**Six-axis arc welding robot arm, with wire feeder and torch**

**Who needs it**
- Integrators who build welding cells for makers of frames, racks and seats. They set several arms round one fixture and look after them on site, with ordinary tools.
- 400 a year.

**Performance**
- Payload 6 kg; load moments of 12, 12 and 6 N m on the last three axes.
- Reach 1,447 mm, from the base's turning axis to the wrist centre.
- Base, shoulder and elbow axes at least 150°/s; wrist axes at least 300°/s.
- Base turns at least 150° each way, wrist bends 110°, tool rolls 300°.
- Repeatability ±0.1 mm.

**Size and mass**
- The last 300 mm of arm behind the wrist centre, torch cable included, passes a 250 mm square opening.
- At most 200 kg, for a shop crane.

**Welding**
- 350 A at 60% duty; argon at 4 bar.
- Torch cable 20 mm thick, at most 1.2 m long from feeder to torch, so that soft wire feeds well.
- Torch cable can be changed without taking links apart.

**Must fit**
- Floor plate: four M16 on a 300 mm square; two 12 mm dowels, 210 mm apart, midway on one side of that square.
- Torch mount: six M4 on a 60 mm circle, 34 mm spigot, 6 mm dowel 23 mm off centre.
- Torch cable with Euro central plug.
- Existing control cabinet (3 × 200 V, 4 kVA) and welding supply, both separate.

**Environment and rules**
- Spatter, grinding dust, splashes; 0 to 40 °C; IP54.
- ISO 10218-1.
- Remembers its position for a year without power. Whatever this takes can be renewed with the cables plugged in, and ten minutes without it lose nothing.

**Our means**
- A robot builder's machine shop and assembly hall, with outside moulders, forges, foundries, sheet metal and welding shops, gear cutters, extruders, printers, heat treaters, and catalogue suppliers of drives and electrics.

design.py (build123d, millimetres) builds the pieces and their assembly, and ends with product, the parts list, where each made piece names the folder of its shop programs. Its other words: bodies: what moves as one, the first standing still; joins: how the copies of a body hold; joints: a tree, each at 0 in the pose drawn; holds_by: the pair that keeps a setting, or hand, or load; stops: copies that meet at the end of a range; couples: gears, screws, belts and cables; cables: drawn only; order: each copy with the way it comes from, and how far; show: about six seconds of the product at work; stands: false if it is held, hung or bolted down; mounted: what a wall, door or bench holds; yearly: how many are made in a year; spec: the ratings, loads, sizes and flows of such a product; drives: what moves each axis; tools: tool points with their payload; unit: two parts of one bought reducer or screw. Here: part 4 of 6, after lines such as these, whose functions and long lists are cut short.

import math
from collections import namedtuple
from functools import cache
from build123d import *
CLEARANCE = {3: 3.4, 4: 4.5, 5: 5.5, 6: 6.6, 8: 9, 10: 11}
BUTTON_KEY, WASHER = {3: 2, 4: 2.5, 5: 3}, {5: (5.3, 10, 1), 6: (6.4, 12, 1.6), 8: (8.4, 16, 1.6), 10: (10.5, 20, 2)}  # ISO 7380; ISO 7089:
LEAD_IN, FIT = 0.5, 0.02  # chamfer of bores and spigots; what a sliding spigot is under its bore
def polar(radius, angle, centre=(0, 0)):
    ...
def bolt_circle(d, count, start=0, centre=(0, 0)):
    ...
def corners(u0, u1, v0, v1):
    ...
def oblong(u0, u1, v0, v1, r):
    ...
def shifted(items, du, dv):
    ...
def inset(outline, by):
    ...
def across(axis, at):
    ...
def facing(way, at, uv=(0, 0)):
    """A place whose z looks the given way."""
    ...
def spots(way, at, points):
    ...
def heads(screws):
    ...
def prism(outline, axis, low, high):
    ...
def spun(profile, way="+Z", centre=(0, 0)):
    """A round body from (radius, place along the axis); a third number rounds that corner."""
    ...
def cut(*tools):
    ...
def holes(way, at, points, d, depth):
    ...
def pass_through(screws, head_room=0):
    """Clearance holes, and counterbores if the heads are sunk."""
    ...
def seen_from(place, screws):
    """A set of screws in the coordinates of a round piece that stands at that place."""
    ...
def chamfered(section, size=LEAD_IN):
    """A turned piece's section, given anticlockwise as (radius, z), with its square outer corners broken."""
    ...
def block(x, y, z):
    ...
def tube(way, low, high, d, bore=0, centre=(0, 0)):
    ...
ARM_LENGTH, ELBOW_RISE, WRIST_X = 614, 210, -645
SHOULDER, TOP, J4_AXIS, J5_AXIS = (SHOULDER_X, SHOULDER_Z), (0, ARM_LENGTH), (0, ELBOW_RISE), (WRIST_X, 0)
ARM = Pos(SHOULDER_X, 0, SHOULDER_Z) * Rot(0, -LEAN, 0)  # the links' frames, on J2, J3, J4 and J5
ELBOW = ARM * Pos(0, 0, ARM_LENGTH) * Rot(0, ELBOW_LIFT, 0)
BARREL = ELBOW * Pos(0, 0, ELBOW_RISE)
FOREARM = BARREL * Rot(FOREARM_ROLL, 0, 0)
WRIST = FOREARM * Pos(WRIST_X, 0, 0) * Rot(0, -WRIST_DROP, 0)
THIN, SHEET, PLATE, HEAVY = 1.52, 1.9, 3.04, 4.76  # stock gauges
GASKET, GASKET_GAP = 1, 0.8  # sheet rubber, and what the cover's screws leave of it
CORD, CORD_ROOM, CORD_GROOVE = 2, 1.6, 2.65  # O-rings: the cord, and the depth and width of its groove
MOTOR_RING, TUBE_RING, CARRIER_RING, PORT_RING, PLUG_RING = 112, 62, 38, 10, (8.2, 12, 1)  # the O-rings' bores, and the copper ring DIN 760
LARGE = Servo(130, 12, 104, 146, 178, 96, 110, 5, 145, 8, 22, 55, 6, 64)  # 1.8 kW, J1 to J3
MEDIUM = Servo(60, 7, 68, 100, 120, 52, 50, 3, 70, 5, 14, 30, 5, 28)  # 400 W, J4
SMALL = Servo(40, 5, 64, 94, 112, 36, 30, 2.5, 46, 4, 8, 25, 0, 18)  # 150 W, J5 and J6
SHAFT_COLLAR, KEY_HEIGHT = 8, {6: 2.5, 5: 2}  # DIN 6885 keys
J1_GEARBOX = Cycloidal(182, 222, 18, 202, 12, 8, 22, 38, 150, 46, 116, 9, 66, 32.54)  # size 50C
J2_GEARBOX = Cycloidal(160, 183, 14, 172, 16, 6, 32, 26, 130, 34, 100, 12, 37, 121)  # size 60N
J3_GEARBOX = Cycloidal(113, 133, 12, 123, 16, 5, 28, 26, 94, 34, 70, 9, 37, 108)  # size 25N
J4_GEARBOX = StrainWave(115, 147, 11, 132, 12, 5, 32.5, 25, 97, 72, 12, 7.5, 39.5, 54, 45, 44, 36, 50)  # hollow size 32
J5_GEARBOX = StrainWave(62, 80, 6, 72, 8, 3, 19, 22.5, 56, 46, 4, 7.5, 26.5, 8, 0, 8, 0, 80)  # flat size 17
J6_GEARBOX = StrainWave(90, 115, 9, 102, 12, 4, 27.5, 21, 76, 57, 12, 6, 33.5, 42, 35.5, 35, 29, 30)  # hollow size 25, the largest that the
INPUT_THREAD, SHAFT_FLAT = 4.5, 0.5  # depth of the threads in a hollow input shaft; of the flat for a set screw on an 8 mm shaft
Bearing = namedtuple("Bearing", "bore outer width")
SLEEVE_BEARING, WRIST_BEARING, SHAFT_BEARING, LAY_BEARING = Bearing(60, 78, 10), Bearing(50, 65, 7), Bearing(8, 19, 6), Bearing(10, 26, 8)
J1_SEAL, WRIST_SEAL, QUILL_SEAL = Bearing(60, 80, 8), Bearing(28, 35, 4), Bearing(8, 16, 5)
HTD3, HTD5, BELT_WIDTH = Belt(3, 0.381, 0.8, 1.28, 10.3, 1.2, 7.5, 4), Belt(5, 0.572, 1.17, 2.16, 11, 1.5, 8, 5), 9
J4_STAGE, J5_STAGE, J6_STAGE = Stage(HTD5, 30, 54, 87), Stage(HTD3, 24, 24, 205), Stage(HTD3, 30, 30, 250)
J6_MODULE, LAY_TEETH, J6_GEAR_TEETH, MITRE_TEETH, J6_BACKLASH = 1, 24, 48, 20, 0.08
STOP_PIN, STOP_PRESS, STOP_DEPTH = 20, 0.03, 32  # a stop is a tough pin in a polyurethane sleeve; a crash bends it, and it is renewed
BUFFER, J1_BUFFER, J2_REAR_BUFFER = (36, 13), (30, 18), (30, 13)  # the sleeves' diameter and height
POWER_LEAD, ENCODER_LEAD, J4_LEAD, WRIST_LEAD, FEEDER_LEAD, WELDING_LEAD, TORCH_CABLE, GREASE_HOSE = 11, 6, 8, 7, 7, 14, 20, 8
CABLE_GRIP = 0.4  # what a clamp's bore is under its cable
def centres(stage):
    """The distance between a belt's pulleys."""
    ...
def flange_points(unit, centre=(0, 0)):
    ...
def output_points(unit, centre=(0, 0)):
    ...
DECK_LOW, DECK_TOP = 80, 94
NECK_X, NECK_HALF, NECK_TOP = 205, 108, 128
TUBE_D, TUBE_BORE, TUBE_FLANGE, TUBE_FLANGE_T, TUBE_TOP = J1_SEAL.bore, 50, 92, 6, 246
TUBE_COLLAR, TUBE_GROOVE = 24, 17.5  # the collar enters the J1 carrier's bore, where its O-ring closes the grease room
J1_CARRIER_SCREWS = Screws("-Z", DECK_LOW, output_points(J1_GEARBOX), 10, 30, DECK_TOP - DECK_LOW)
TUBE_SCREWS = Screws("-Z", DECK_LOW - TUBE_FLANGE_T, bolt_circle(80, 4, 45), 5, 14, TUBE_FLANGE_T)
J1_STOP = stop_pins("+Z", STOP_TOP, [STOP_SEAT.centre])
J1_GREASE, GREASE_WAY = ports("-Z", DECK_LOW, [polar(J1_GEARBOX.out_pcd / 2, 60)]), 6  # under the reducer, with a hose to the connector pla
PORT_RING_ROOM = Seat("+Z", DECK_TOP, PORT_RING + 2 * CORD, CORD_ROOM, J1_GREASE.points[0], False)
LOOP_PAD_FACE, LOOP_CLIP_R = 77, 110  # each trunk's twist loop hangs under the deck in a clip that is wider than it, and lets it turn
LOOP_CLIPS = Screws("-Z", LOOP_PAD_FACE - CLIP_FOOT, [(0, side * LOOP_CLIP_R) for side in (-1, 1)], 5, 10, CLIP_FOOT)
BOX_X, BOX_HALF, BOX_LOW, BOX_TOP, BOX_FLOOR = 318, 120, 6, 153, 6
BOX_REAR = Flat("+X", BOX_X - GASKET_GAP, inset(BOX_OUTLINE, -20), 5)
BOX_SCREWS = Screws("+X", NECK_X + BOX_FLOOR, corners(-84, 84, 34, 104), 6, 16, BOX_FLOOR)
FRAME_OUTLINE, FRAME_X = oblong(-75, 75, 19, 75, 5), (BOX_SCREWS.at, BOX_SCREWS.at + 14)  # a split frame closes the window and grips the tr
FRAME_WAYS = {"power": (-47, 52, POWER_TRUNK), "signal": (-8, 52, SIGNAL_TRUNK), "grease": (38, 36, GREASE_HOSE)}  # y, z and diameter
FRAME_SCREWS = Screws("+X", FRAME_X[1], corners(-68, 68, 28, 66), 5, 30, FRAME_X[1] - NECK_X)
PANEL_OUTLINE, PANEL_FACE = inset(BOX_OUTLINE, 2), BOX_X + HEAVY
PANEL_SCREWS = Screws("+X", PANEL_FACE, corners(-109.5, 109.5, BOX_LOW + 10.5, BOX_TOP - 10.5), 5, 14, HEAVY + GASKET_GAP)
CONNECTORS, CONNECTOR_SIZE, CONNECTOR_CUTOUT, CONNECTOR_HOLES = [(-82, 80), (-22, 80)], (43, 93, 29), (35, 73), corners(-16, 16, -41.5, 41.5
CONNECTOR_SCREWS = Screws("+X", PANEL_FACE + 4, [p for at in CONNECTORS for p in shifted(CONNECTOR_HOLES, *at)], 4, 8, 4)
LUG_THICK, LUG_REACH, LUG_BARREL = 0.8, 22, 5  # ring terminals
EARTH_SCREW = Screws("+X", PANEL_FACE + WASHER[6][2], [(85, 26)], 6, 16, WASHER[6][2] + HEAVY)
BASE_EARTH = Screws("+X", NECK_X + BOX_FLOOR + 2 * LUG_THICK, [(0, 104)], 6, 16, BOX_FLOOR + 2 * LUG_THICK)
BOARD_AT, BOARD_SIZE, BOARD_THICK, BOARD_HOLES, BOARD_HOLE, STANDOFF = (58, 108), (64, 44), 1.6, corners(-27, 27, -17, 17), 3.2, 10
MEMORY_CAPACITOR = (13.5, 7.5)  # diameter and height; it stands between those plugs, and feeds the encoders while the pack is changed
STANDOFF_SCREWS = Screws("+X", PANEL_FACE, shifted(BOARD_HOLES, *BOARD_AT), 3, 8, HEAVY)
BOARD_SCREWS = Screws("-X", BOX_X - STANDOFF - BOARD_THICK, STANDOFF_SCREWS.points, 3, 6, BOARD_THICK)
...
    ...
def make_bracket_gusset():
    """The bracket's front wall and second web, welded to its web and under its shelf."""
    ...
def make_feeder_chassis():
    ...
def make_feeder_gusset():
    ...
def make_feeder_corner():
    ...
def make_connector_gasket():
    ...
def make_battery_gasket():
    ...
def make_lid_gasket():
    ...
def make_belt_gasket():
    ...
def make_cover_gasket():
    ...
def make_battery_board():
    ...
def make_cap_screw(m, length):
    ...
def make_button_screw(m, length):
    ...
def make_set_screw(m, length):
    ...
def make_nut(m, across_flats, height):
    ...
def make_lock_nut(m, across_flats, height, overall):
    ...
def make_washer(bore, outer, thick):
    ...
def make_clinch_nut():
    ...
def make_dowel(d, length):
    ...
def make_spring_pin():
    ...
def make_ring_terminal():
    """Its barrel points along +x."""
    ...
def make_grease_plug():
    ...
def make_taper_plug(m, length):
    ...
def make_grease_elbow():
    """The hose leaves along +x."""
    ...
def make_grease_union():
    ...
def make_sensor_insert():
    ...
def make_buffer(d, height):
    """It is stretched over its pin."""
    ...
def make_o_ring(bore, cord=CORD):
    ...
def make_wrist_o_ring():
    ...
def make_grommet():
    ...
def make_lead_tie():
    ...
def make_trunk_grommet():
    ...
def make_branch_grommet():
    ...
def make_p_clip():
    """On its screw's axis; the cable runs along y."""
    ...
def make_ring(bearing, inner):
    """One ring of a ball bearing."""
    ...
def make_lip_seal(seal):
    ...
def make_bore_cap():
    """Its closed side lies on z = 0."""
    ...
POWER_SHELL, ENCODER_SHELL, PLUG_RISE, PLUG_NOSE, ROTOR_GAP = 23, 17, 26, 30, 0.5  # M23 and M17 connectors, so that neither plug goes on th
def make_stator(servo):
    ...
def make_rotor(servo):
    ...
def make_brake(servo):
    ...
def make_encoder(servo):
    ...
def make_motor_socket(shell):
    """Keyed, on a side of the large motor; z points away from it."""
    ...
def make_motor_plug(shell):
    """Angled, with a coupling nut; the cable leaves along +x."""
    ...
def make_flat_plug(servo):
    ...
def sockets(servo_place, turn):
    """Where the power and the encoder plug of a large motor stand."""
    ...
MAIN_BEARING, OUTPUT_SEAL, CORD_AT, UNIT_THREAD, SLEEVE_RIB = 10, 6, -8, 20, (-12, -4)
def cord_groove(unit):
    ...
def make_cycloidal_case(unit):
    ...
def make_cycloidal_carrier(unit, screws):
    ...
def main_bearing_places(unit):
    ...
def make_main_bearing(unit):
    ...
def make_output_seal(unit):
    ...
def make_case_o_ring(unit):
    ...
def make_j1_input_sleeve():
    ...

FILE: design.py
def make_input_gear(motor_face):
    start, shaft_end = motor_face + SHAFT_COLLAR - GEARBOX_SEAT, motor_face + LARGE.shaft_l + 1 - GEARBOX_SEAT
    with BuildPart() as gear:
        add(spun(chamfered(corners(CLEARANCE[6] / 2, INPUT_GEAR_D / 2, start, INPUT_GEAR_END))))
        holes("-Z", start, [(0, 0)], LARGE.shaft, shaft_end - start)
        keyway(LARGE, start, shaft_end)
        holes("+Z", INPUT_GEAR_END, [(0, 0)], 12, INPUT_GEAR_END - shaft_end - INPUT_GEAR_WEB)
    return gear.part


def roller_bearing_of(unit):
    """The crossed roller bearing of a strain wave unit, and where it begins."""
    return Bearing(unit.out_d - 2, unit.out_d + 3, 10), unit.out_z - 15


def make_strain_wave_housing(unit):
    bearing, start = roller_bearing_of(unit)
    with BuildPart() as housing:
        if unit.bore:
            add([spun(chamfered(corners(unit.in_d / 2 + 0.03, (unit.body - FIT) / 2, -unit.depth, unit.out_z - 4))), tube("Z", 0, unit.flange_t, unit.flange, unit.body - 4)])
            holes("+Z", unit.out_z, [(0, 0)], unit.out_d, unit.out_z + unit.depth - 5)
            holes("+Z", unit.flange_t, flange_points(unit), CLEARANCE[unit.m], unit.flange_t)
        else:
            add([spun(chamfered(corners(unit.out_d / 2, (unit.body - FIT) / 2, -1, unit.depth))), tube("Z", -unit.flange_t, 0, unit.flange, unit.shaft + 0.05)])
            holes("+Z", 0, flange_points(unit), CLEARANCE[unit.m], unit.flange_t)
        cut(tube("Z", start, start + bearing.width, bearing.outer))
        if unit is J6_GEARBOX:
            cord_groove(unit)
    return housing.part


def cup_of(unit):
    """Where the flexspline's open end lies."""
    return 6 - unit.depth if unit.bore else 1


def make_strain_wave_output(unit, screws):
    bearing, _ = roller_bearing_of(unit)
    with BuildPart() as output:
        add([tube("Z", cup_of(unit), unit.out_z - 3, bearing.bore), spun(chamfered(corners(0, (unit.out_d - FIT) / 2, unit.out_z - 3.4, unit.out_z)))])
        holes("-Z", cup_of(unit), [(0, 0)], bearing.bore - 2, unit.out_z - 14 - cup_of(unit))
        holes("+Z", unit.out_z, [(0, 0)], unit.shaft + 1 if unit.bore else 0.5 * unit.out_pcd, 14 if unit.bore else 4)
        holes("+Z", unit.out_z, output_points(unit), screws.m, unit.out_thread)
    return output.part


def make_crossed_roller(unit):
    bearing, start = roller_bearing_of(unit)
    with BuildPart() as ring:
        add(tube("Z", start, start + bearing.width, bearing.outer, bearing.bore + 0.04))
    return ring.part


def make_wave_generator(unit, screws=None):
    bearing, _ = roller_bearing_of(unit)
    with BuildPart() as generator:
        add(tube("Z", cup_of(unit), cup_of(unit) + 7, bearing.bore - 2.2, unit.bore))
        add(spun(chamfered(corners(unit.bore / 2, unit.shaft / 2, -unit.in_z, unit.out_z - 6 if unit.bore else cup_of(unit) + 1))))
        if screws:
            add(spun(chamfered(corners(unit.shaft / 2 - 1, (unit.in_d - FIT) / 2, -unit.in_z, cup_of(unit) + 1))))
            holes("-Z", -unit.in_z, screws.points, screws.m, INPUT_THREAD)
        else:
            cut(block((unit.shaft / 2 - SHAFT_FLAT, unit.shaft), (-unit.shaft, unit.shaft), (-unit.in_z, -unit.flange_t - 1)))
    return generator.part


# ================================================================ bought: belts, pulleys and the mitre pair
def pulley_radius(belt, teeth):
    return belt.pitch * teeth / (2 * math.pi) - belt.land


Pulley = namedtuple("Pulley", "belt teeth bore hub flange screw rise")  # screw: the length of the two set screws; rise: of the key or flat under the first
J4_MOTOR_PULLEY, J4_SLEEVE_PULLEY = Pulley(HTD5, J4_STAGE.motor, MEDIUM.shaft, 33, 51, 6, KEY_HEIGHT[MEDIUM.key]), Pulley(HTD5, J4_STAGE.driven, SLEEVE_BEARING.bore, 74, 0, 6, 0)  # the belt slides onto the large one, which has no flanges
WRIST_PULLEY, J6_MOTOR_PULLEY = Pulley(HTD3, J5_STAGE.motor, SMALL.shaft, 16, 26, 4, -SHAFT_FLAT), Pulley(HTD3, J6_STAGE.motor, SMALL.shaft, 20, 32, 5, -SHAFT_FLAT)
J6_SHAFT_PULLEY = J6_MOTOR_PULLEY._replace(teeth=J6_STAGE.driven, hub=0)  # without a hub: its set screws lie between the teeth
SET_SCREW_WAYS = ("+X", "+Y")


def screw_seat(pulley, way):
    """The radius at which a set screw bears: the first on the key or flat, the second on the shaft."""
    return pulley.bore / 2 + (pulley.rise if way == SET_SCREW_WAYS[0] else 0)


def screw_mouth(pulley):
    """The radius and the height at which the set screws' threads begin."""
    belt = pulley.belt
    return (pulley.hub / 2, belt.hub_l / 2) if pulley.hub else (pulley_radius(belt, pulley.teeth) - belt.depth, belt.hub_l + belt.rim + belt.face / 2)


def set_screw_places(pulley):
    return [facing(way, screw_seat(pulley, way) + pulley.screw, (0, screw_mouth(pulley)[1])) for way in SET_SCREW_WAYS]


@cache
def make_pulley(pulley):
    belt, r = pulley.belt, pulley_radius(pulley.belt, pulley.teeth)
    end, rim = belt.hub_l + 2 * belt.rim + belt.face, belt.rim if pulley.flange else 0
    with BuildPart() as wheel:
        with BuildSketch(Plane.XY.offset(belt.hub_l + rim)):
            Circle(r)
            with PolarLocations(r, pulley.teeth):
                SlotOverall(2 * belt.depth, 0.64 * belt.pitch, mode=Mode.SUBTRACT)
        extrude(amount=end - belt.hub_l - 2 * rim)
        if pulley.hub:
            add(tube("Z", 0, belt.hub_l, pulley.hub))
        if pulley.flange:
            add([tube("Z", z, z + rim, pulley.flange) for z in (belt.hub_l, end - rim)])
        holes("-Z", 0, [(0, 0)], pulley.bore, end)
        for way in SET_SCREW_WAYS:
            holes(way, r, [(0, screw_mouth(pulley)[1])], belt.screw, r)
        if pulley is J4_MOTOR_PULLEY:
            keyway(MEDIUM, 0, end)
    return wheel.part


def make_belt(stage):
    """From the motor's pulley at the origin to the driven one on +x; a plain band, without the teeth that lie in the pulleys' grooves."""
    belt = stage.belt
    inside = [(0, 0, pulley_radius(belt, stage.motor)), (centres(stage), 0, pulley_radius(belt, stage.driven))]
    low = belt.hub_l + belt.rim + (belt.face - BELT_WIDTH) / 2
    with BuildPart() as loop:
        add(prism(inset(inside, -belt.land - belt.back), "Z", low, low + BELT_WIDTH))
        cut(prism(inside, "Z", low, low + BELT_WIDTH))
    return loop.part


def belt_place(motor, driven):
    return Plane(motor.position, driven.position - motor.position, motor.z_axis.direction).location


def make_mitre_gear():
    """The apex of its cone is the origin."""
    pitch, cone = J6_MODULE * MITRE_TEETH / 2, J6_MODULE * MITRE_TEETH / math.sqrt(2)
    flank = [polar(r, a) for r, a in involute(MITRE_TEETH * math.sqrt(2), J6_MODULE, 2 * J6_BACKLASH)]
    flank[0] = (flank[0][0] - 0.2, flank[0][1])
    heel = [Vector(u / math.sqrt(2), side * v, 2 * pitch - u / math.sqrt(2)) for side in (-1, 1) for u, v in flank[::-side]]
    toe, root = 1 - 4 / cone, (cone - 1.25 * J6_MODULE) / math.sqrt(2)
    tooth = Solid.make_loft([Wire.make_polygon([p * scale for p in heel]) for scale in (1, toe)], True)
    back = 2 * pitch - root
    with BuildPart() as gear:
        add(spun([(MITRE_BORE / 2, MITRE_TOE + 0.5), (toe * root - 0.7, MITRE_TOE + 0.5), (toe * root, toe * back), (root, back), (root - 1, back + 1), (MITRE_HUB / 2, back + 1),
                  (MITRE_HUB / 2, MITRE_BACK - LEAD_IN), (MITRE_HUB / 2 - LEAD_IN, MITRE_BACK), (MITRE_BORE / 2, MITRE_BACK)]))
        with PolarLocations(0, MITRE_TEETH):
            add(tooth)
        pin_hole()
    return gear.part


# ================================================================ bought: electrical fittings, feeder parts and torch
INSERT_DEPTH, BATTERY_SIZE = 20, (56, 26, 18)
CLAMP_POST, CLAMP_THREAD = (13, 22), 15  # half the width and the height of the breakout's ledge for the clamp; the depth of its insert
FITTING_NOSE, FITTING_TAIL, FITTING_NUT, VALVE_LENGTH, VALVE_BORE = 16, 12, 4, 36, 6
DRIVE_X, DRIVE_MOTOR, ROLLS = (154, 298), (226, 194), (204, 248)
SIGNAL_CONTACTS = [(u, v) for u in (-12.5, -7.5, -2.5, 2.5, 7.5, 12.5) for v in range(-21, 22, 7)]
POWER_MODULES, POWER_PINS = (-20, 0, 20), [(u, -3, 4) for u in (-10, 0, 10)] + [(u, 4, 1.6) for u in (-12, -4, 4, 12)]  # three 40 A and four 10 A pins to a module


def make_base_connector(power):
    """The power insert has pins and the signal insert sockets, so that neither hood goes on the other."""
    (width, height, rise), (hole_w, hole_h) = CONNECTOR_SIZE, CONNECTOR_CUTOUT
    with BuildPart() as connector:
        add([prism(oblong(-width / 2, width / 2, -height / 2, height / 2, 4), "Z", 0, CONNECTOR_SCREWS.grip), prism(oblong(-width / 2, width / 2, -hole_h / 2, hole_h / 2, 5), "Z", 0, rise)])
        add(prism(inset(oblong(-hole_w / 2, hole_w / 2, -hole_h / 2, hole_h / 2, 3), 0.5), "Z", -INSERT_DEPTH, 0))
        cut(prism(oblong(-17, 17, -32, 32, 2), "Z", rise - 10, rise))
        if power:
            add([tube("Z", rise - 10, rise - 1, d, centre=(u, at + v)) for at in POWER_MODULES for u, v, d in POWER_PINS])
        else:
            holes("+Z", rise - 10, SIGNAL_CONTACTS, 2, 8)
        holes("+Z", CONNECTOR_SCREWS.grip, CONNECTOR_HOLES, CLEARANCE[CONNECTOR_SCREWS.m], CONNECTOR_SCREWS.grip)
        add([tube("X", -width / 2 - 4, width / 2 + 4, 6, centre=(v, rise - 14)) for v in (-22, 22)])  # pegs for the hood's levers
    return connector.part

def make_battery_pack():
    length, width, height = BATTERY_SIZE
    with BuildPart() as pack:
        add(prism(oblong(BATTERY_AT[0] - length / 2, BATTERY_AT[0] + length / 2, BATTERY_AT[1] - width / 2, BATTERY_AT[1] + width / 2, 4), "X", BATTERY_FACE - height, BATTERY_FACE))
        add(prism([(*at, 5) for at in BATTERY_SCREWS.points], "X", BATTERY_SCREWS.at, BATTERY_FACE))
        pass_through(BATTERY_SCREWS)
    return pack.part


def make_memory_capacitor():
    """On the board's inner face."""
    d, height = MEMORY_CAPACITOR
    with BuildPart() as capacitor:
        add(spun(chamfered(corners(0, d / 2, BOARD_THICK, BOARD_THICK + height))))
    return capacitor.part


def make_turret_junction():
    face, ledge = BLOCK_Y[1], CLAMP_Z - CLAMP_JAW
    with BuildPart() as junction:
        add(prism(oblong(*BLOCK_X, *BLOCK_Z, 3), "Y", *BLOCK_Y))
        add(block((-CLAMP_POST[0], CLAMP_POST[0]), (face, CLAMP_Y[1]), (ledge - CLAMP_POST[1], ledge)))
        add([spun([(d / 2, face), (d / 2 + 2.5, face), (d / 2 + 1, face + BOOT), (d / 2, face + BOOT)], "Y", (x, z)) for x, z, d in TURRET_LEADS.values()])
        cut(*[prism([(x, y, 7), (x, BLOCK_Y[0], 7)], "Z", STAND_SCREWS.at, BLOCK_Z[1]) for x, y in STAND_SCREWS.points])  # flutes for the driver
        pass_through(STAND_SCREWS)
        tap_through(CLAMP_SCREW, CLAMP_THREAD)
    return junction.part


def make_trunk_clamp():
    """One of its two jaws, on the screw's axis; the trunks run along y."""
    half = (CLAMP_Y[1] - CLAMP_Y[0]) / 2
    with BuildPart() as jaw:
        add(prism(oblong(-CLAMP_HALF, CLAMP_HALF, -half, half, 2), "Z", 0, CLAMP_JAW))
        cut(*[tube("Y", -half, half, d - CABLE_GRIP, centre=(x, 0)) for x, d in CLAMP_WAYS.values()])
        holes("+Z", CLAMP_JAW, [(0, 0)], CLEARANCE[CLAMP_SCREW.m], CLAMP_JAW)
    return jaw.part


def make_cable_frame():
    with BuildPart() as frame:
        add(prism(FRAME_OUTLINE, "X", *FRAME_X))
        cut(*[tube("X", *FRAME_X, d - CABLE_GRIP, centre=(y, z)) for y, z, d in FRAME_WAYS.values()])
        pass_through(FRAME_SCREWS)
    return frame.part


def make_elbow_junction():
    with BuildPart() as junction:
        add(prism(oblong(*BRANCH_X, *BRANCH_Z, 3), "Y", *BRANCH_Y))
        tap_through(BRANCH_SCREWS, 10)
    return junction.part


def make_fitting(body, bore):
    """A bulkhead fitting: its collar stands on z = 0, its thread goes through the wall."""
    with BuildPart() as fitting:
        add([tube("Z", -FITTING_TAIL, 0, FITTING_THREAD), spun([(0, 0), (body / 2, 0), (body / 2, 4, 1), (body / 2 - 3, 4), (body / 2 - 3, FITTING_NOSE, 1), (0, FITTING_NOSE)])])
        holes("+Z", FITTING_NOSE, [(0, 0)], bore, FITTING_NOSE + FITTING_TAIL)
    return fitting.part


def make_gas_valve():
    """Its body lies inside the feeder, on +z."""
    with BuildPart() as valve:
        add([tube("Z", -FITTING_TAIL, 0, FITTING_THREAD), block((-13, 13), (-13, 13), (0, VALVE_LENGTH)), tube("Y", 13, 44, 28, centre=(0, 18))])
        holes("+Z", VALVE_LENGTH, [(0, 0)], VALVE_BORE, VALVE_LENGTH + FITTING_TAIL)
    return valve.part


def make_euro_plate():
    wall, (collar, reach) = FEEDER_X[0], SOCKET_COLLAR
    with BuildPart() as plate:
        add([prism(shifted(oblong(-24, 24, -30, 30, 5), *WIRE_LINE), "X", wall - SOCKET_PLATE, wall), tube("X", wall, wall + reach, collar, centre=WIRE_LINE)])
        cut(make_euro_socket(), tube("X", wall - SOCKET_PLATE, wall + reach, SOCKET_BODY, centre=WIRE_LINE))
        tap_through(SOCKET_SCREWS, SOCKET_PLATE)
    return plate.part


def make_euro_socket():
    nose, tail, bore = FEEDER_X[0] - SOCKET_NOSE, FEEDER_X[0] + SOCKET_TAIL, GUIDE_TUBE[0] / 2
    with BuildPart() as socket:
        add(spun([(bore, tail), (bore, nose + 4), (9, nose + 4), (9, nose), (SOCKET_BODY / 2, nose), (SOCKET_BODY / 2, tail)], "X", WIRE_LINE))
        add(tube("X", FEEDER_X[0] - 4, FEEDER_X[0] - 2, SOCKET_BODY + 3, SOCKET_BODY - 2, WIRE_LINE))  # the plate is moulded round this rib
    return socket.part


def make_guide_tube():
    """It is pushed through the socket until its point lies between the front rolls."""
    (d, bore), start, end = GUIDE_TUBE, FEEDER_X[0] - SOCKET_NOSE + 4, ROLLS[0] - 7
    with BuildPart() as guide:
        add(spun([(bore / 2, start), (d / 2, start), (d / 2, end - 4), (bore / 2 + 0.3, end), (bore / 2, end)], "X", WIRE_LINE))
    return guide.part


def make_wire_drive():
    (y, z), floor = WIRE_LINE, FEEDER_FLOOR
    with BuildPart() as drive:
        add([prism(oblong(*DRIVE_X, y, y + 70, 6), "Z", floor, floor + 8), prism(oblong(DRIVE_X[0] + 22, DRIVE_X[1] - 22, floor, z + 42, 6), "Y", y + 8, y + 20)])
        add(spun([(0, y + 20), (38, y + 20), (38, y + 44, 3), (30, y + 44), (30, y + 84, 4), (0, y + 84)], "Y", DRIVE_MOTOR))  # gearbox and motor
        add([tube("Y", y - 6, y + 8, 30, centre=(x, z + side * 15.5)) for x in ROLLS for side in (-1, 1)])
        for end in ((DRIVE_X[0] + 22, ROLLS[0] - 18), (ROLLS[1] + 18, DRIVE_X[1] - 22)):  # wire guides
            add(block(end, (y - 6, y + 8), (z - 6, z + 6)))
            holes("+X", end[1], [WIRE_LINE], GUIDE_TUBE[0], end[1] - end[0])
        tap_through(DRIVE_SCREWS, 8)
    return drive.part


LATCH_WALL = 0.9


def make_latch():
    outside, inside = FEEDER_Y[0], FEEDER_Y[0] + THIN
    hole = oblong(*LATCH_X, *LATCH_Z, 1)
    with BuildPart() as latch:
        add([prism(inset(hole, -3), "Y", outside - 1.5, outside), prism(inset(hole, 0.2), "Y", outside, inside + 8)])
        for x, out in zip(LATCH_X, (-1, 1)):  # barbs
            with BuildSketch(Plane.XY.offset(LATCH_Z[0] + 8)):
                Polygon((x - out, inside), (x + 0.5 * out, inside), (x - 0.2 * out, inside + 4), (x - out, inside + 4), align=None)
            extrude(amount=LATCH_Z[1] - LATCH_Z[0] - 16, dir=(0, 0, 1))
        cut(*[block(LATCH_X, (outside, inside + 8), (z - 1, z + 1)) for z in (LATCH_Z[0] + 7, LATCH_Z[1] - 7)])
        cut(prism(inset(hole, LATCH_WALL), "Y", outside, inside + 8), prism(oblong(LATCH_X[0] + 3, LATCH_X[1] - 3, LATCH_Z[0] + 8, LATCH_Z[1] - 3, 2), "Y", outside - 1.5, outside))
        cut(block((sum(LATCH_X) / 2 - PAWL_WIDTH / 2 - 0.2, sum(LATCH_X) / 2 + PAWL_WIDTH / 2 + 0.2), (inside + THIN, inside + 8), (LATCH_Z[0], LATCH_Z[0] + 2)))
    return latch.part


def make_latch_pawl():
    """A finger in its dent slides it up."""
    middle, face, inside = sum(LATCH_X) / 2, FEEDER_Y[0] + 0.2, FEEDER_Y[0] + 2 * THIN + HOOD_PLAY + PAWL_PLAY
    low, high = LATCH_Z[0] + LATCH_WALL, LATCH_Z[1] - LATCH_WALL - PAWL_TRAVEL
    with BuildPart() as pawl:
        add(block((middle - PAWL_WIDTH / 2, middle + PAWL_WIDTH / 2), (inside, inside + PAWL_THICK), (FEEDER_Z[0] + FEEDER_LIP - PAWL_BITE, low)))
        chamfer(pawl.faces().sort_by(Axis.Z)[0].edges().sort_by(Axis.Y)[-1], PAWL_BITE + 0.5)
        add(block((LATCH_X[0] + LATCH_WALL + 0.2, LATCH_X[1] - LATCH_WALL - 0.2), (face, inside + PAWL_THICK), (low, high)))
        cut(prism(oblong(LATCH_X[0] + 4, LATCH_X[1] - 4, low + 7, high - 2, 2), "Y", face, face + 6))
    return pawl.part


def make_hinge_leaf(side):
    """The hood's leaf (side 1) holds the pin; the door's (side -1) turns on it."""
    start, step, top = (sum(FEEDER_X) - HINGE_LENGTH) / 2, HINGE_LENGTH / KNUCKLES, (FEEDER_Z[1], HINGE_SCREWS.at)
    root, length = DOOR_SEAM + side * (KNUCKLE / 2 + 0.2), (start, start + HINGE_LENGTH)
    with BuildPart() as leaf:
        add(block(length, sorted((root, DOOR_SEAM + side * LEAF)), top))
        for k in range(side < 0, KNUCKLES, 2):
            x = (start + k * step + 0.1, start + (k + 1) * step - 0.1)
            add([block(x, sorted((DOOR_SEAM, root)), top), tube("X", *x, KNUCKLE, centre=HINGE_AXIS)])
        if side > 0:
            add(tube("X", *length, HINGE_PIN, centre=HINGE_AXIS))
        else:
            cut(tube("X", *length, HINGE_PIN + 0.05, centre=HINGE_AXIS))
        pass_through(HINGE_SCREWS)
    return leaf.part


HOLDER_END, NUT_END, SLEEVE_TIP, NECK_D, NOZZLE_D, NOZZLE_LENGTH = 58, 93, 129, 14, 20, 62
SWIVEL_D, SWIVEL_LENGTH, SWIVEL_SOCKET = 30, 40, 15  # the holder turns without end on this core, which stands still with the torch cable
NECK_CORNER = SENSOR_SEAT - SENSOR_LENGTH - NECK_BEND
NECK_TURN = Pos(0, 0, NECK_CORNER) * Rot(-NECK_ANGLE, 0, 0)


def make_collision_sensor():
    screws, pilot = seen_from(SENSOR_PLACE, SENSOR_SCREWS), (TOOL_PILOT - 0.1) / 2
    with BuildPart() as sensor:
        add(spun([(TOOL_BORE / 2, 0.2 - TOOL_PILOT_DEPTH), (pilot, 0.2 - TOOL_PILOT_DEPTH), (pilot, 0), (SENSOR_D / 2, 0), (SENSOR_D / 2, screws.grip), (23, screws.grip), (23, 36, 1), (19, 38), (19, 44), (21, 46), (21, SENSOR_LENGTH), (TOOL_BORE / 2, SENSOR_LENGTH)]))
        pass_through(screws)
        holes("+Z", screws.grip, [SENSOR_DOWEL_AT], DOWEL_D + FIT, screws.grip)
    return sensor.part


def make_torch_holder():
    with BuildPart() as holder:
        add(spun([(0, 0), (22, 0), (22, HOLDER_END - 8, 3), (16, HOLDER_END), (0, HOLDER_END)]))
        holes("-Z", 0, [(0, 0)], SWIVEL_D + 0.05, SWIVEL_LENGTH + 0.05)
    return holder.part


def make_torch_swivel():
    """The rotary coupling's core: it passes current, gas, wire and the sensor's pair."""
    with BuildPart() as swivel:
        add(spun(chamfered(corners(2, SWIVEL_D / 2, 0.05, SWIVEL_LENGTH))))
        holes("-Z", 0, [(0, 0)], TORCH_CABLE, SWIVEL_SOCKET)
    return swivel.part


def make_torch_nut():
    with BuildPart() as nut:
        add(spun([(NECK_D / 2, HOLDER_END), (18, HOLDER_END), (18, NUT_END, 3), (12, NUT_END), (11, SLEEVE_TIP, 2), (NECK_D / 2, SLEEVE_TIP)]))
        holes("+Z", NUT_END, bolt_circle(38, 12), 4, NUT_END - HOLDER_END)
    return nut.part


def make_torch_neck():
    with BuildPart() as neck:
        with BuildLine() as path:
            FilletPolyline((0, 0, HOLDER_END), (0, 0, NECK_CORNER), (NECK_TURN * Pos(0, 0, NECK_TIP - NOZZLE_LENGTH)).position, radius=NECK_RADIUS)
        with BuildSketch(Plane.XY.offset(HOLDER_END)):
            Circle(NECK_D / 2)
        sweep(path=path.wire())
    return neck.part


def make_torch_nozzle():
    with BuildPart() as nozzle:
        add(spun([(0, -NOZZLE_LENGTH), (NOZZLE_D / 2, -NOZZLE_LENGTH), (NOZZLE_D / 2, -18), (7.5, 0), (6.5, 0), (8, -18), (8, -30), (3, -30), (3, -6), (1, -2), (0, -2)]))  # with the contact tip in it
    return nozzle.part


GROUND = Location()
J3_SERVO_AT, J1_PLUGS, J2_PLUGS, J3_PLUGS = ELBOW * J3_SERVO, sockets(J1_SERVO, 0), sockets(J2_SERVO, 180), sockets(ELBOW * J3_SERVO, 0)
LARGE_SERVOS, SMALL_SERVOS = [J1_SERVO, J2_SERVO, J3_SERVO_AT], [FOREARM * J5_SERVO, FOREARM * J6_SERVO]
CLIP_PLACES = [facing("+Z", TURRET_TOP, TURRET_CLIP.points[0]) * Rot(0, 0, 180), *[ARM * at for at in spots("+Y", ARM_FAR, ARM_CLIPS.points)],
               *[at * Rot(0, 0, turn) for at, turn in zip(spots("-Z", LOOP_PAD_FACE, LOOP_CLIPS.points), (90, -90))]]
WRIST_PULLEY_PLACES = [FOREARM * at for at in J5_PULLEY_PLACES]
POWER_PLUGS, ENCODER_PLUGS = zip(J1_PLUGS, J2_PLUGS, J3_PLUGS)
MITRE_PLACES = [WRIST * DRIVE_PLACE, WRIST * LAY_PLACE]
PORT_PLACES = [*heads(J1_FILL), heads(GREASE_UNION)[0] * Pos(0, 0, UNION_HEAD), *heads(J2_PORTS), *[ELBOW * at for at in heads(J3_PORTS)]]
STOP_PLACES = [*heads(J2_STOPS), *[ELBOW * at for at in heads(J3_STOPS)]]
LUG_PLACES = [facing("-X", BOX_X, EARTH_SCREW.points[0]) * Rot(0, 0, 180), *[facing("+X", NECK_X + BOX_FLOOR + k * LUG_THICK, BASE_EARTH.points[0]) * Rot(0, 0, 180 * k) for k in (0, 1)]]
REAR_WALL, LIP_INSIDE = FEEDER_X[1], FEEDER_Y[1] - 2 * THIN - HOOD_PLAY
GUSSET_PLACES = [Plane((x + way * THIN, y + way * THIN / 2, FEEDER_Z[0] + FEEDER_BEND + 2 * THIN), (way, 0, 0), (0, -way, 0)).location
                 for x, way in zip(FEEDER_X, (1, -1)) for y in (sum(FEEDER_Y) - LIP_INSIDE + THIN / 2, LIP_INSIDE - THIN / 2)]
NOTCH_PLACES = [Pos(x, y, FEEDER_Z[0]) for x in (FEEDER_X[0], FEEDER_X[1] - TRAY_NOTCH) for y in (FEEDER_Y[0] + THIN + HOOD_PLAY, FEEDER_Y[1] - THIN - HOOD_PLAY - TRAY_NOTCH)]
FITTING_PLACES = [facing("-X", FEEDER_X[0], CONTROL_SOCKET), facing("+X", REAR_WALL, WIRE_LINE), facing("+X", REAR_WALL, POWER_AT), facing("-X", REAR_WALL - THIN, VALVE_AT) * Rot(0, 0, 180)]
TIP = WRIST * TORCH_PLACE * NECK_TURN * Pos(0, 0, NECK_TIP)


def fitted(frame, screws, make=make_cap_screw):
    return [frame * at * make(screws.m, screws.length) for at in heads(screws)]


def washers(frame, screws, size=None):
    size = size or WASHER[screws.m]
    return [frame * at * Pos(0, 0, -size[2]) * make_washer(*size) for at in heads(screws)]


def set_screws(place, pulley):
    return [place * at * make_set_screw(pulley.belt.screw, pulley.screw) for at in set_screw_places(pulley)]


if __name__ == "__main__":
    large_stator, large_rotor, large_brake, large_encoder = make_stator(LARGE), make_rotor(LARGE), make_brake(LARGE), make_encoder(LARGE)
    small_stator, small_rotor, small_brake, small_encoder, small_plug = make_stator(SMALL), make_rotor(SMALL), make_brake(SMALL), make_encoder(SMALL), make_flat_plug(SMALL)
    socket, plug, encoder_socket, encoder_plug = (make(shell) for shell in (POWER_SHELL, ENCODER_SHELL) for make in (make_motor_socket, make_motor_plug))
    grease_plug, buffer, clip, dowel = make_grease_plug(), make_buffer(*BUFFER), make_p_clip(), make_dowel(DOWEL_D, DOWEL_LENGTH)
    hub_cover, motor_plate, mitre_gear, sensor_insert, clinch_nut = make_hub_cover(), make_wrist_motor_plate(), make_mitre_gear(), make_sensor_insert(), make_clinch_nut()
    stop_pin, motor_ring, cover_gasket, terminal, grommet = make_dowel(STOP_PIN, STOP_DEPTH + BUFFER[1]), make_o_ring(MOTOR_RING), make_cover_gasket(), make_ring_terminal(), make_grommet()
    tube_bush, clamp_jaw, feeder_gusset, feeder_corner = make_tube_bush(), make_trunk_clamp(), make_feeder_gusset(), make_feeder_corner()
    assembly = Compound(children=[
        make_base(),  # Base-1
        heads(J1_STOP)[0] * Pos(0, 0, -STOP_DEPTH) * make_dowel(STOP_PIN, STOP_DEPTH + J1_BUFFER[1]),  # J1 stop pin-1
        heads(J1_STOP)[0] * make_buffer(*J1_BUFFER),  # J1 buffer-1
        make_connector_box(),  # Connector box-1
        *fitted(GROUND, BOX_SCREWS),  # Connector box screw
        *[at * terminal for at in LUG_PLACES],  # Earth terminal
        *fitted(GROUND, BASE_EARTH),  # Base earth screw
        across("X", BOX_REAR.at).location * make_connector_gasket(),  # Connector gasket-1
        make_connector_plate(),  # Connector plate-1
        *fitted(GROUND, PANEL_SCREWS),  # Connector plate screw
        facing("+X", PANEL_FACE, CONNECTORS[0]) * make_base_connector(True),  # Power connector-1
        facing("+X", PANEL_FACE, CONNECTORS[1]) * make_base_connector(False),  # Base connector-1
        *fitted(GROUND, CONNECTOR_SCREWS),  # Connector screw
        *washers(GROUND, EARTH_SCREW),  # Earth washer
        *fitted(GROUND, EARTH_SCREW),  # Earth screw
        facing("-X", BOX_X - LUG_THICK, EARTH_SCREW.points[0]) * make_lock_nut(6, 10, 5.2, 7),  # Earth nut-1
        *[at * make_nut(3, 5.5, STANDOFF) for at in spots("-X", BOX_X, STANDOFF_SCREWS.points)],  # Standoff
        *fitted(GROUND, STANDOFF_SCREWS),  # Standoff screw
        BOARD_PLACE * make_battery_board(),  # Battery board-1
        BOARD_PLACE * make_memory_capacitor(),  # Memory capacitor-1
        *fitted(GROUND, BOARD_SCREWS),  # Board screw
        make_battery_pack(),  # Battery pack-1
        *fitted(GROUND, BATTERY_SCREWS),  # Battery screw
        across("X", PANEL_FACE).location * make_battery_gasket(),  # Battery gasket-1
        make_battery_lid(),  # Battery lid-1
        *fitted(GROUND, BATTERY_LID_SCREWS),  # Battery lid screw
        heads(GREASE_UNION)[0] * make_grease_union(),  # Grease union-1
        heads(J1_GREASE)[0] * make_grease_elbow(),  # Grease elbow-1
        Pos(*PORT_RING_ROOM.centre, DECK_TOP - CORD_ROOM / 2) * make_o_ring(PORT_RING),  # Port O-ring-1
        TUBE_PLACE * make_cable_tube(),  # Cable tube-1
        TUBE_PLACE * Pos(0, 0, TUBE_GROOVE + CORD_GROOVE / 2) * make_o_ring(TUBE_RING),  # Tube O-ring-1
        *fitted(GROUND, TUBE_SCREWS),  # Cable tube screw
        *[at * tube_bush for at in (facing("-Z", DECK_LOW - TUBE_FLANGE_T), facing("+Z", TUBE_TOP))],  # Tube bush
        make_cable_frame(),  # Cable frame-1
        *fitted(GROUND, FRAME_SCREWS),  # Cable frame screw
        *fitted(GROUND, LOOP_CLIPS),  # Loop clip screw

        J1_UNIT * make_cycloidal_case(J1_GEARBOX),  # J1 reducer case-1
        J1_UNIT * make_cycloidal_carrier(J1_GEARBOX, J1_CARRIER_SCREWS),  # J1 reducer carrier-1
        J1_UNIT * make_j1_input_sleeve(),  # J1 reducer input-1
        *[J1_UNIT * at * make_main_bearing(J1_GEARBOX) for at in main_bearing_places(J1_GEARBOX)],  # J1 main bearing
        J1_UNIT * Pos(0, 0, J1_GEARBOX.high - OUTPUT_SEAL) * make_output_seal(J1_GEARBOX),  # J1 output seal-1
        J1_UNIT * make_case_o_ring(J1_GEARBOX),  # J1 O-ring-1
        *fitted(GROUND, J1_CARRIER_SCREWS),  # J1 carrier screw
        *fitted(GROUND, J1_CASE_SCREWS),  # J1 case screw
        J1_GEAR_PLACE * make_j1_centre_gear(),  # J1 centre gear-1
        *fitted(GROUND, J1_GEAR_SCREWS),  # J1 gear screw
        PINION_PLACE * make_j1_pinion(),  # J1 pinion-1
        PINION_PLACE * make_pinion_washer(),  # Pinion washer-1
        *fitted(GROUND, PINION_SCREW),  # Pinion screw
        make_turret(),  # Turret-1
        Pos(0, 0, J1_SEAL_LOW) * make_lip_seal(J1_SEAL),  # Tube seal-1
        *[at * Pos(0, 0, -CORD_ROOM / 2) * motor_ring for at in LARGE_SERVOS],  # Motor O-ring
        *[at * large_stator for at in LARGE_SERVOS],  # Large motor stator
        *[at * large_rotor for at in LARGE_SERVOS],  # Large motor rotor
        *[at * large_brake for at in LARGE_SERVOS],  # Large motor brake
        *[at * large_encoder for at in LARGE_SERVOS],  # Large motor encoder
        *[at * socket for at in POWER_PLUGS],  # Large motor socket
        *[at * plug for at in POWER_PLUGS],  # Large motor plug
        *[at * encoder_socket for at in ENCODER_PLUGS],  # Large motor encoder socket
        *[at * encoder_plug for at in ENCODER_PLUGS],  # Large motor encoder plug
        *fitted(GROUND, J1_MOTOR_SCREWS),  # J1 motor screw
        *[at * make_washer(*PLUG_RING) for at in PORT_PLACES],  # Plug ring
        *[at * Pos(0, 0, PLUG_RING[2]) * grease_plug for at in PORT_PLACES],  # Grease plug
        make_junction_stand(),  # Junction stand-1
        make_turret_junction(),  # Turret junction-1
        *fitted(GROUND, STAND_SCREWS),  # Stand screw
        *[facing(way, CLAMP_Z, CLAMP_SCREW.points[0]) * clamp_jaw for way in ("-Z", "+Z")],  # Trunk clamp
        *fitted(GROUND, CLAMP_SCREW),  # Trunk clamp screw
        make_junction_hood(),  # Junction hood-1
        *fitted(GROUND, HOOD_SCREWS, make_button_screw),  # Junction hood screw
        *[at * clip for at in CLIP_PLACES],  # Harness clip
        *fitted(GROUND, TURRET_CLIP),  # Turret clip screw

        J2_UNIT * make_cycloidal_case(J2_GEARBOX),  # J2 reducer case-1
        ARM * facing("+Y", GEARBOX_SEAT) * make_cycloidal_carrier(J2_GEARBOX, J2_CARRIER_SCREWS),  # J2 reducer carrier-1
        J2_UNIT * make_input_gear(J2_MOTOR_FACE),  # J2 reducer input-1
        *[J2_UNIT * at * make_main_bearing(J2_GEARBOX) for at in main_bearing_places(J2_GEARBOX)],  # J2 main bearing
        J2_UNIT * Pos(0, 0, J2_GEARBOX.high - OUTPUT_SEAL) * make_output_seal(J2_GEARBOX),  # J2 output seal-1
        J2_UNIT * make_case_o_ring(J2_GEARBOX),  # J2 O-ring-1
        *fitted(GROUND, J2_CASE_SCREWS),  # J2 case screw
        *fitted(GROUND, J2_MOTOR_SCREWS),  # J2 motor screw
        *fitted(GROUND, J2_INPUT_SCREW),  # J2 input screw
        *[ARM * at * make_o_ring(CARRIER_RING) for at in spots("+Y", CARRIER_FACE + CORD_ROOM / 2, HUB_PLUGS.points)],  # Carrier O-ring
        *fitted(ARM, HUB_PLUGS, make_taper_plug),  # Hub plug
        *[at * Pos(0, 0, -STOP_DEPTH) * stop_pin for at in STOP_PLACES],  # Arm stop pin
        STOP_PLACES[0] * make_buffer(*J2_REAR_BUFFER),  # J2 rear buffer-1
        *[at * buffer for at in STOP_PLACES[1:]],  # Arm buffer
        ARM * make_lower_arm(),  # Lower arm-1
        *washers(ARM, J2_CARRIER_SCREWS),  # J2 carrier washer
        *fitted(ARM, J2_CARRIER_SCREWS),  # J2 carrier screw
        *washers(ARM, J3_CARRIER_SCREWS),  # J3 carrier washer
        *fitted(ARM, J3_CARRIER_SCREWS),  # J3 carrier screw
        *[ARM * at * hub_cover for at in spots("+Y", ARM_FAR, [(0, 0), TOP])],  # Hub cover
        *fitted(ARM, HUB_COVER_SCREWS, make_button_screw),  # Hub cover screw
        *fitted(ARM, ARM_CLIPS),  # Arm clip screw

        ELBOW * J3_UNIT * make_cycloidal_case(J3_GEARBOX),  # J3 reducer case-1

        ARM * Pos(0, 0, ARM_LENGTH) * J3_UNIT * make_cycloidal_carrier(J3_GEARBOX, J3_CARRIER_SCREWS),  # J3 reducer carrier-1
        ELBOW * J3_UNIT * make_input_gear(ELBOW_PAD),  # J3 reducer input-1
        *[ELBOW * J3_UNIT * at * make_main_bearing(J3_GEARBOX) for at in main_bearing_places(J3_GEARBOX)],  # J3 main bearing
        ELBOW * J3_UNIT * Pos(0, 0, J3_GEARBOX.high - OUTPUT_SEAL) * make_output_seal(J3_GEARBOX),  # J3 output seal-1
        ELBOW * J3_UNIT * make_case_o_ring(J3_GEARBOX),  # J3 O-ring-1
        *fitted(ELBOW, J3_CASE_SCREWS),  # J3 case screw
        *fitted(ELBOW, J3_MOTOR_SCREWS),  # J3 motor screw
        *fitted(ELBOW, J3_INPUT_SCREW),  # J3 input screw
        ELBOW * make_elbow_housing(),  # Elbow housing-1
        ELBOW * make_trunk_grommet(),  # Trunk grommet-1
        ELBOW * make_branch_grommet(),  # Branch grommet-1
        ELBOW * across("Y", LOBE_FLAT.at + GASKET).location * make_lid_gasket(),  # Lid gasket-1
        ELBOW * make_junction_lid(),  # Junction lid-1
        ELBOW * make_elbow_junction(),  # Elbow junction-1
        *fitted(ELBOW, BRANCH_SCREWS, make_button_screw),  # Elbow junction screw
        *fitted(ELBOW, LID_SCREWS, make_button_screw),  # Junction lid screw

        BARREL * J4_UNIT * make_strain_wave_housing(J4_GEARBOX),  # J4 reducer housing-1
        FOREARM * J4_UNIT * make_strain_wave_output(J4_GEARBOX, J4_OUTPUT_SCREWS),  # J4 flexspline-1
        BARREL * J4_UNIT * make_wave_generator(J4_GEARBOX, seen_from(J4_UNIT, SLEEVE_SCREWS)),  # J4 wave generator-1
        BARREL * J4_UNIT * make_crossed_roller(J4_GEARBOX),  # J4 output bearing-1
        *fitted(ELBOW, J4_UNIT_SCREWS),  # J4 reducer screw
        BARREL * SLEEVE_PLACE * make_j4_sleeve(),  # J4 sleeve-1
        *fitted(BARREL, SLEEVE_SCREWS),  # Sleeve screw
        BARREL * make_belt_case(),  # Belt case-1
        *fitted(BARREL, CASE_SCREWS),  # Belt case screw
        BARREL * facing("+X", BARREL_REAR) * make_ring(SLEEVE_BEARING, False),  # Sleeve bearing outer ring-1
        BARREL * facing("+X", BARREL_REAR) * make_ring(SLEEVE_BEARING, True),  # Sleeve bearing inner ring-1
        BARREL * facing("+X", CASE_FLOOR) * make_sleeve_collar(),  # Sleeve collar-1
        BARREL * J4_SERVO * make_stator(MEDIUM),  # J4 motor stator-1
        BARREL * J4_SERVO * Rot(0, 0, 180) * make_rotor(MEDIUM),  # J4 motor rotor-1
        BARREL * J4_SERVO * make_brake(MEDIUM),  # J4 motor brake-1
        BARREL * J4_SERVO * make_encoder(MEDIUM),  # J4 motor encoder-1
        BARREL * J4_SERVO * make_flat_plug(MEDIUM),  # J4 motor plug-1
        BARREL * make_j4_nut_plate(),  # J4 nut plate-1
        *fitted(BARREL, J4_MOTOR_SCREWS),  # J4 motor screw
        BARREL * J4_PULLEY_PLACES[0] * make_pulley(J4_MOTOR_PULLEY),  # J4 motor pulley-1
        BARREL * J4_PULLEY_PLACES[1] * make_pulley(J4_SLEEVE_PULLEY),  # J4 sleeve pulley-1
        *[screw for at, pulley in zip(J4_PULLEY_PLACES, (J4_MOTOR_PULLEY, J4_SLEEVE_PULLEY)) for screw in set_screws(BARREL * at, pulley)],  # J4 set screw
        BARREL * belt_place(*J4_PULLEY_PLACES) * make_belt(J4_STAGE),  # J4 belt-1
        *[BARREL * heads(port)[0] * make_taper_plug(port.m, port.length) for port in KEY_PORTS],  # Key hole plug
        BARREL * across("X", CASE_BACK.at).location * make_belt_gasket(),  # Belt gasket-1
        BARREL * make_belt_cover(),  # Belt cover-1
        *[BARREL * at * clinch_nut for at in spots("-X", CASE_REAR, LINER_SCREWS.points)],  # Liner nut
        *fitted(BARREL, CASE_COVER_SCREWS),  # Belt cover screw
        BARREL * LINER_PLACE * make_j4_liner(),  # J4 liner-1
        *fitted(BARREL, LINER_SCREWS),  # Liner screw
        BARREL * make_guide_holder(),  # Guide holder-1
        BARREL * make_torch_guide(),  # Torch guide-1
        BARREL * make_lead_saddle(),  # Lead saddle-1
        BARREL * make_lead_tie(),  # Lead tie-1
        BARREL * make_guide_nose(),  # Guide nose-1

        FOREARM * make_forearm(),  # Forearm-1
        FOREARM * facing("+X", LINER_RING_SEAT.at) * make_liner_ring(),  # Liner ring-1
        *washers(FOREARM, J4_OUTPUT_SCREWS),  # Forearm washer
        *fitted(FOREARM, J4_OUTPUT_SCREWS),  # Forearm screw
        *[FOREARM * at * grommet for at in spots("+Z", TUNNEL_R, LEAD_HOLES)],  # Lead grommet
        *[at * small_stator for at in SMALL_SERVOS],  # Wrist motor stator
        *[at * small_rotor for at in SMALL_SERVOS],  # Wrist motor rotor
        *[at * small_brake for at in SMALL_SERVOS],  # Wrist motor brake
        *[at * small_encoder for at in SMALL_SERVOS],  # Wrist motor encoder
        *[at * small_plug for at in SMALL_SERVOS],  # Wrist motor plug
        *[FOREARM * at * motor_plate for at in MOTOR_PLATE_PLACES],  # Wrist motor plate
        *fitted(FOREARM, J5_MOTOR_SCREWS),  # J5 motor screw
        *fitted(FOREARM, J6_MOTOR_SCREWS),  # J6 motor screw
        *[washer for screws in MOTOR_PLATE_SCREWS for washer in washers(FOREARM, screws, SLOT_WASHER)],  # Motor plate washer
        *fitted(FOREARM, MOTOR_PLATE_SCREWS[0]),  # J5 plate screw
        *fitted(FOREARM, MOTOR_PLATE_SCREWS[1]),  # J6 plate screw
        *[at * make_pulley(WRIST_PULLEY) for at in WRIST_PULLEY_PLACES],  # Wrist pulley
        *[screw for at in WRIST_PULLEY_PLACES for screw in set_screws(at, WRIST_PULLEY)],  # Wrist set screw
        FOREARM * J6_PULLEY_PLACES[0] * make_pulley(J6_MOTOR_PULLEY),  # J6 motor pulley-1
        *set_screws(FOREARM * J6_PULLEY_PLACES[0], J6_MOTOR_PULLEY),  # J6 set screw
        WRIST * DRIVE_PULLEY_PLACE * make_pulley(J6_SHAFT_PULLEY),  # J6 shaft pulley-1
        *set_screws(WRIST * DRIVE_PULLEY_PLACE, J6_SHAFT_PULLEY),  # J6 set screw
        FOREARM * belt_place(*J5_PULLEY_PLACES) * make_belt(J5_STAGE),  # J5 belt-1
        FOREARM * belt_place(*J6_PULLEY_PLACES) * make_belt(J6_STAGE),  # J6 belt-1
        FOREARM * J5_UNIT * make_strain_wave_housing(J5_GEARBOX),  # J5 reducer housing-1
        WRIST * facing("+Y", J5_SEAT) * make_strain_wave_output(J5_GEARBOX, J5_OUTPUT_SCREWS),  # J5 flexspline-1
        FOREARM * J5_UNIT * make_wave_generator(J5_GEARBOX),  # J5 wave generator-1
        FOREARM * J5_UNIT * make_crossed_roller(J5_GEARBOX),  # J5 output bearing-1
        *fitted(FOREARM, J5_UNIT_SCREWS),  # J5 reducer screw
        WRIST * facing("+Y", WRIST_BEARING_LOW) * make_ring(WRIST_BEARING, False),  # Wrist bearing outer ring-1
        WRIST * facing("+Y", WRIST_BEARING_LOW) * make_ring(WRIST_BEARING, True),  # Wrist bearing inner ring-1
        *[FOREARM * across("Y", y).location * cover_gasket for y in (-FORK_HALF, FORK_HALF + GASKET)],  # Cover gasket
        FOREARM * make_near_cover(),  # Near cover-1
        FOREARM * make_far_cover(),  # Far cover-1
        *fitted(FOREARM, COVER_SCREWS[0]),  # Near cover screw
        *fitted(FOREARM, COVER_SCREWS[1]),  # Far cover screw

        WRIST * make_wrist_body(),  # Wrist body-1
        WRIST * facing("+X", GEAR_ROOM_FLOOR) * make_lip_seal(WRIST_SEAL),  # Wrist seal-1
        WRIST * across("X", WRIST_FRONT + CORD_ROOM / 2).location * make_wrist_o_ring(),  # Wrist O-ring-1
        *[WRIST * heads(port)[0] * make_taper_plug(port.m, port.length) for port, _ in WRIST_PORTS],  # Wrist grease plug
        *washers(WRIST, J5_OUTPUT_SCREWS),  # Wrist washer
        *fitted(WRIST, J5_OUTPUT_SCREWS),  # Wrist screw
        WRIST * QUILL_PLACE * make_quill(),  # Quill-1
        WRIST * QUILL_PLACE * make_quill_collar(),  # Quill collar-1
        WRIST * QUILL_PLACE * Pos(0, 0, QUILL_SEAL_BACK - QUILL_SEAL.width) * make_lip_seal(QUILL_SEAL),  # Quill seal-1
        WRIST * QUILL_PLACE * Pos(0, 0, -QUILL_RING_ROOM.depth / 2) * make_o_ring(QUILL_RING, QUILL_CORD),  # Quill O-ring-1
        WRIST * facing("+Y", BORE_CAP[0]) * make_bore_cap(),  # Bore cap-1
        *fitted(WRIST, QUILL_SCREWS),  # Quill screw
        *[WRIST * QUILL_PLACE * Pos(0, 0, z) * make_ring(SHAFT_BEARING, False) for z in QUILL_BEARINGS],  # Shaft bearing outer ring
        *[WRIST * QUILL_PLACE * Pos(0, 0, z) * make_ring(SHAFT_BEARING, True) for z in QUILL_BEARINGS],  # Shaft bearing inner ring
        WRIST * DRIVE_PLACE * make_j6_drive_shaft(),  # J6 drive shaft-1
        *[at * mitre_gear for at in MITRE_PLACES],  # Mitre gear
        *[at * facing("+X", MITRE_PIN_LENGTH / 2, (0, MITRE_PIN_AT)) * make_spring_pin() for at in MITRE_PLACES],  # Mitre pin
        WRIST * LAY_PLACE * make_layshaft(),  # Layshaft-1
        *[WRIST * LAY_PLACE * Pos(0, 0, z) * make_ring(LAY_BEARING, False) for z in LAY_BEARINGS],  # Lay bearing outer ring
        *[WRIST * LAY_PLACE * Pos(0, 0, z) * make_ring(LAY_BEARING, True) for z in LAY_BEARINGS],  # Lay bearing inner ring
        WRIST * LAY_PLACE * make_lay_collar(),  # Lay collar-1
        WRIST * LAY_PLACE * make_lay_spacer(),  # Lay spacer-1
        *fitted(WRIST, SPACER_SCREW, make_set_screw),  # Spacer screw
        WRIST * HOUSING_PLACE * make_j6_housing(),  # J6 housing-1
        *fitted(WRIST, HOUSING_SCREWS),  # J6 housing screw
        WRIST * J6_UNIT * make_strain_wave_housing(J6_GEARBOX),  # J6 reducer housing-1
        WRIST * J6_UNIT * make_strain_wave_output(J6_GEARBOX, FLANGE_SCREWS),  # J6 flexspline-1
        WRIST * J6_UNIT * make_wave_generator(J6_GEARBOX, seen_from(J6_UNIT, J6_GEAR_SCREWS)),  # J6 wave generator-1
        WRIST * J6_UNIT * make_crossed_roller(J6_GEARBOX),  # J6 output bearing-1
        WRIST * J6_UNIT * make_case_o_ring(J6_GEARBOX),  # J6 O-ring-1
        WRIST * J6_COVER_PLACE * make_j6_cover(),  # J6 cover-1
        *fitted(WRIST, J6_UNIT_SCREWS),  # J6 reducer screw
        WRIST * J6_GEAR_PLACE * make_j6_gear(),  # J6 gear-1
        *fitted(WRIST, J6_GEAR_SCREWS),  # J6 gear screw

        WRIST * FLANGE_PLACE * make_tool_flange(),  # Tool flange-1
        WRIST * FLANGE_PLACE * Pos(0, 0, FLANGE_GROOVE + CORD_GROOVE / 2) * make_o_ring(FLANGE_RING),  # Flange O-ring-1
        *fitted(WRIST, FLANGE_SCREWS),  # Flange screw
        WRIST * FLANGE_PLACE * make_j6_liner(),  # J6 liner-1
        WRIST * INSULATOR_PLACE * Pos(*DOWEL_AT, -DOWEL_LENGTH / 2) * dowel,  # Flange dowel-1
        WRIST * SENSOR_PLACE * Pos(*SENSOR_DOWEL_AT, SENSOR_SCREWS.grip - DOWEL_LENGTH) * dowel,  # Flange dowel-2
        WRIST * INSULATOR_PLACE * make_torch_insulator(),  # Torch insulator-1
        *[WRIST * at * sensor_insert for at in heads(SENSOR_INSERTS)],  # Sensor insert
        *fitted(WRIST, INSULATOR_SCREWS),  # Insulator screw
        WRIST * SENSOR_PLACE * make_collision_sensor(),  # Collision sensor-1
        *fitted(WRIST, SENSOR_SCREWS),  # Sensor screw
        WRIST * TORCH_PLACE * make_torch_holder(),  # Torch holder-1
        WRIST * TORCH_PLACE * make_torch_swivel(),  # Torch swivel-1
        WRIST * TORCH_PLACE * make_torch_nut(),  # Torch collar-1
        WRIST * TORCH_PLACE * make_torch_neck(),  # Torch neck-1
        TIP * make_torch_nozzle(),  # Torch nozzle-1

        ELBOW * make_feeder_bracket(),  # Feeder bracket-1
        ELBOW * make_bracket_gusset(),  # Bracket gusset-1
        *fitted(ELBOW, BRACKET_SCREWS),  # Bracket screw
        *[ELBOW * at * make_washer(WASHER[8][0], SPACER_D, FEEDER_Z[0] - SHELF_TOP) for at in spots("+Z", SHELF_TOP, FEEDER_BOLTS.points)],  # Feeder spacer
        ELBOW * make_feeder_chassis(),  # Feeder chassis-1
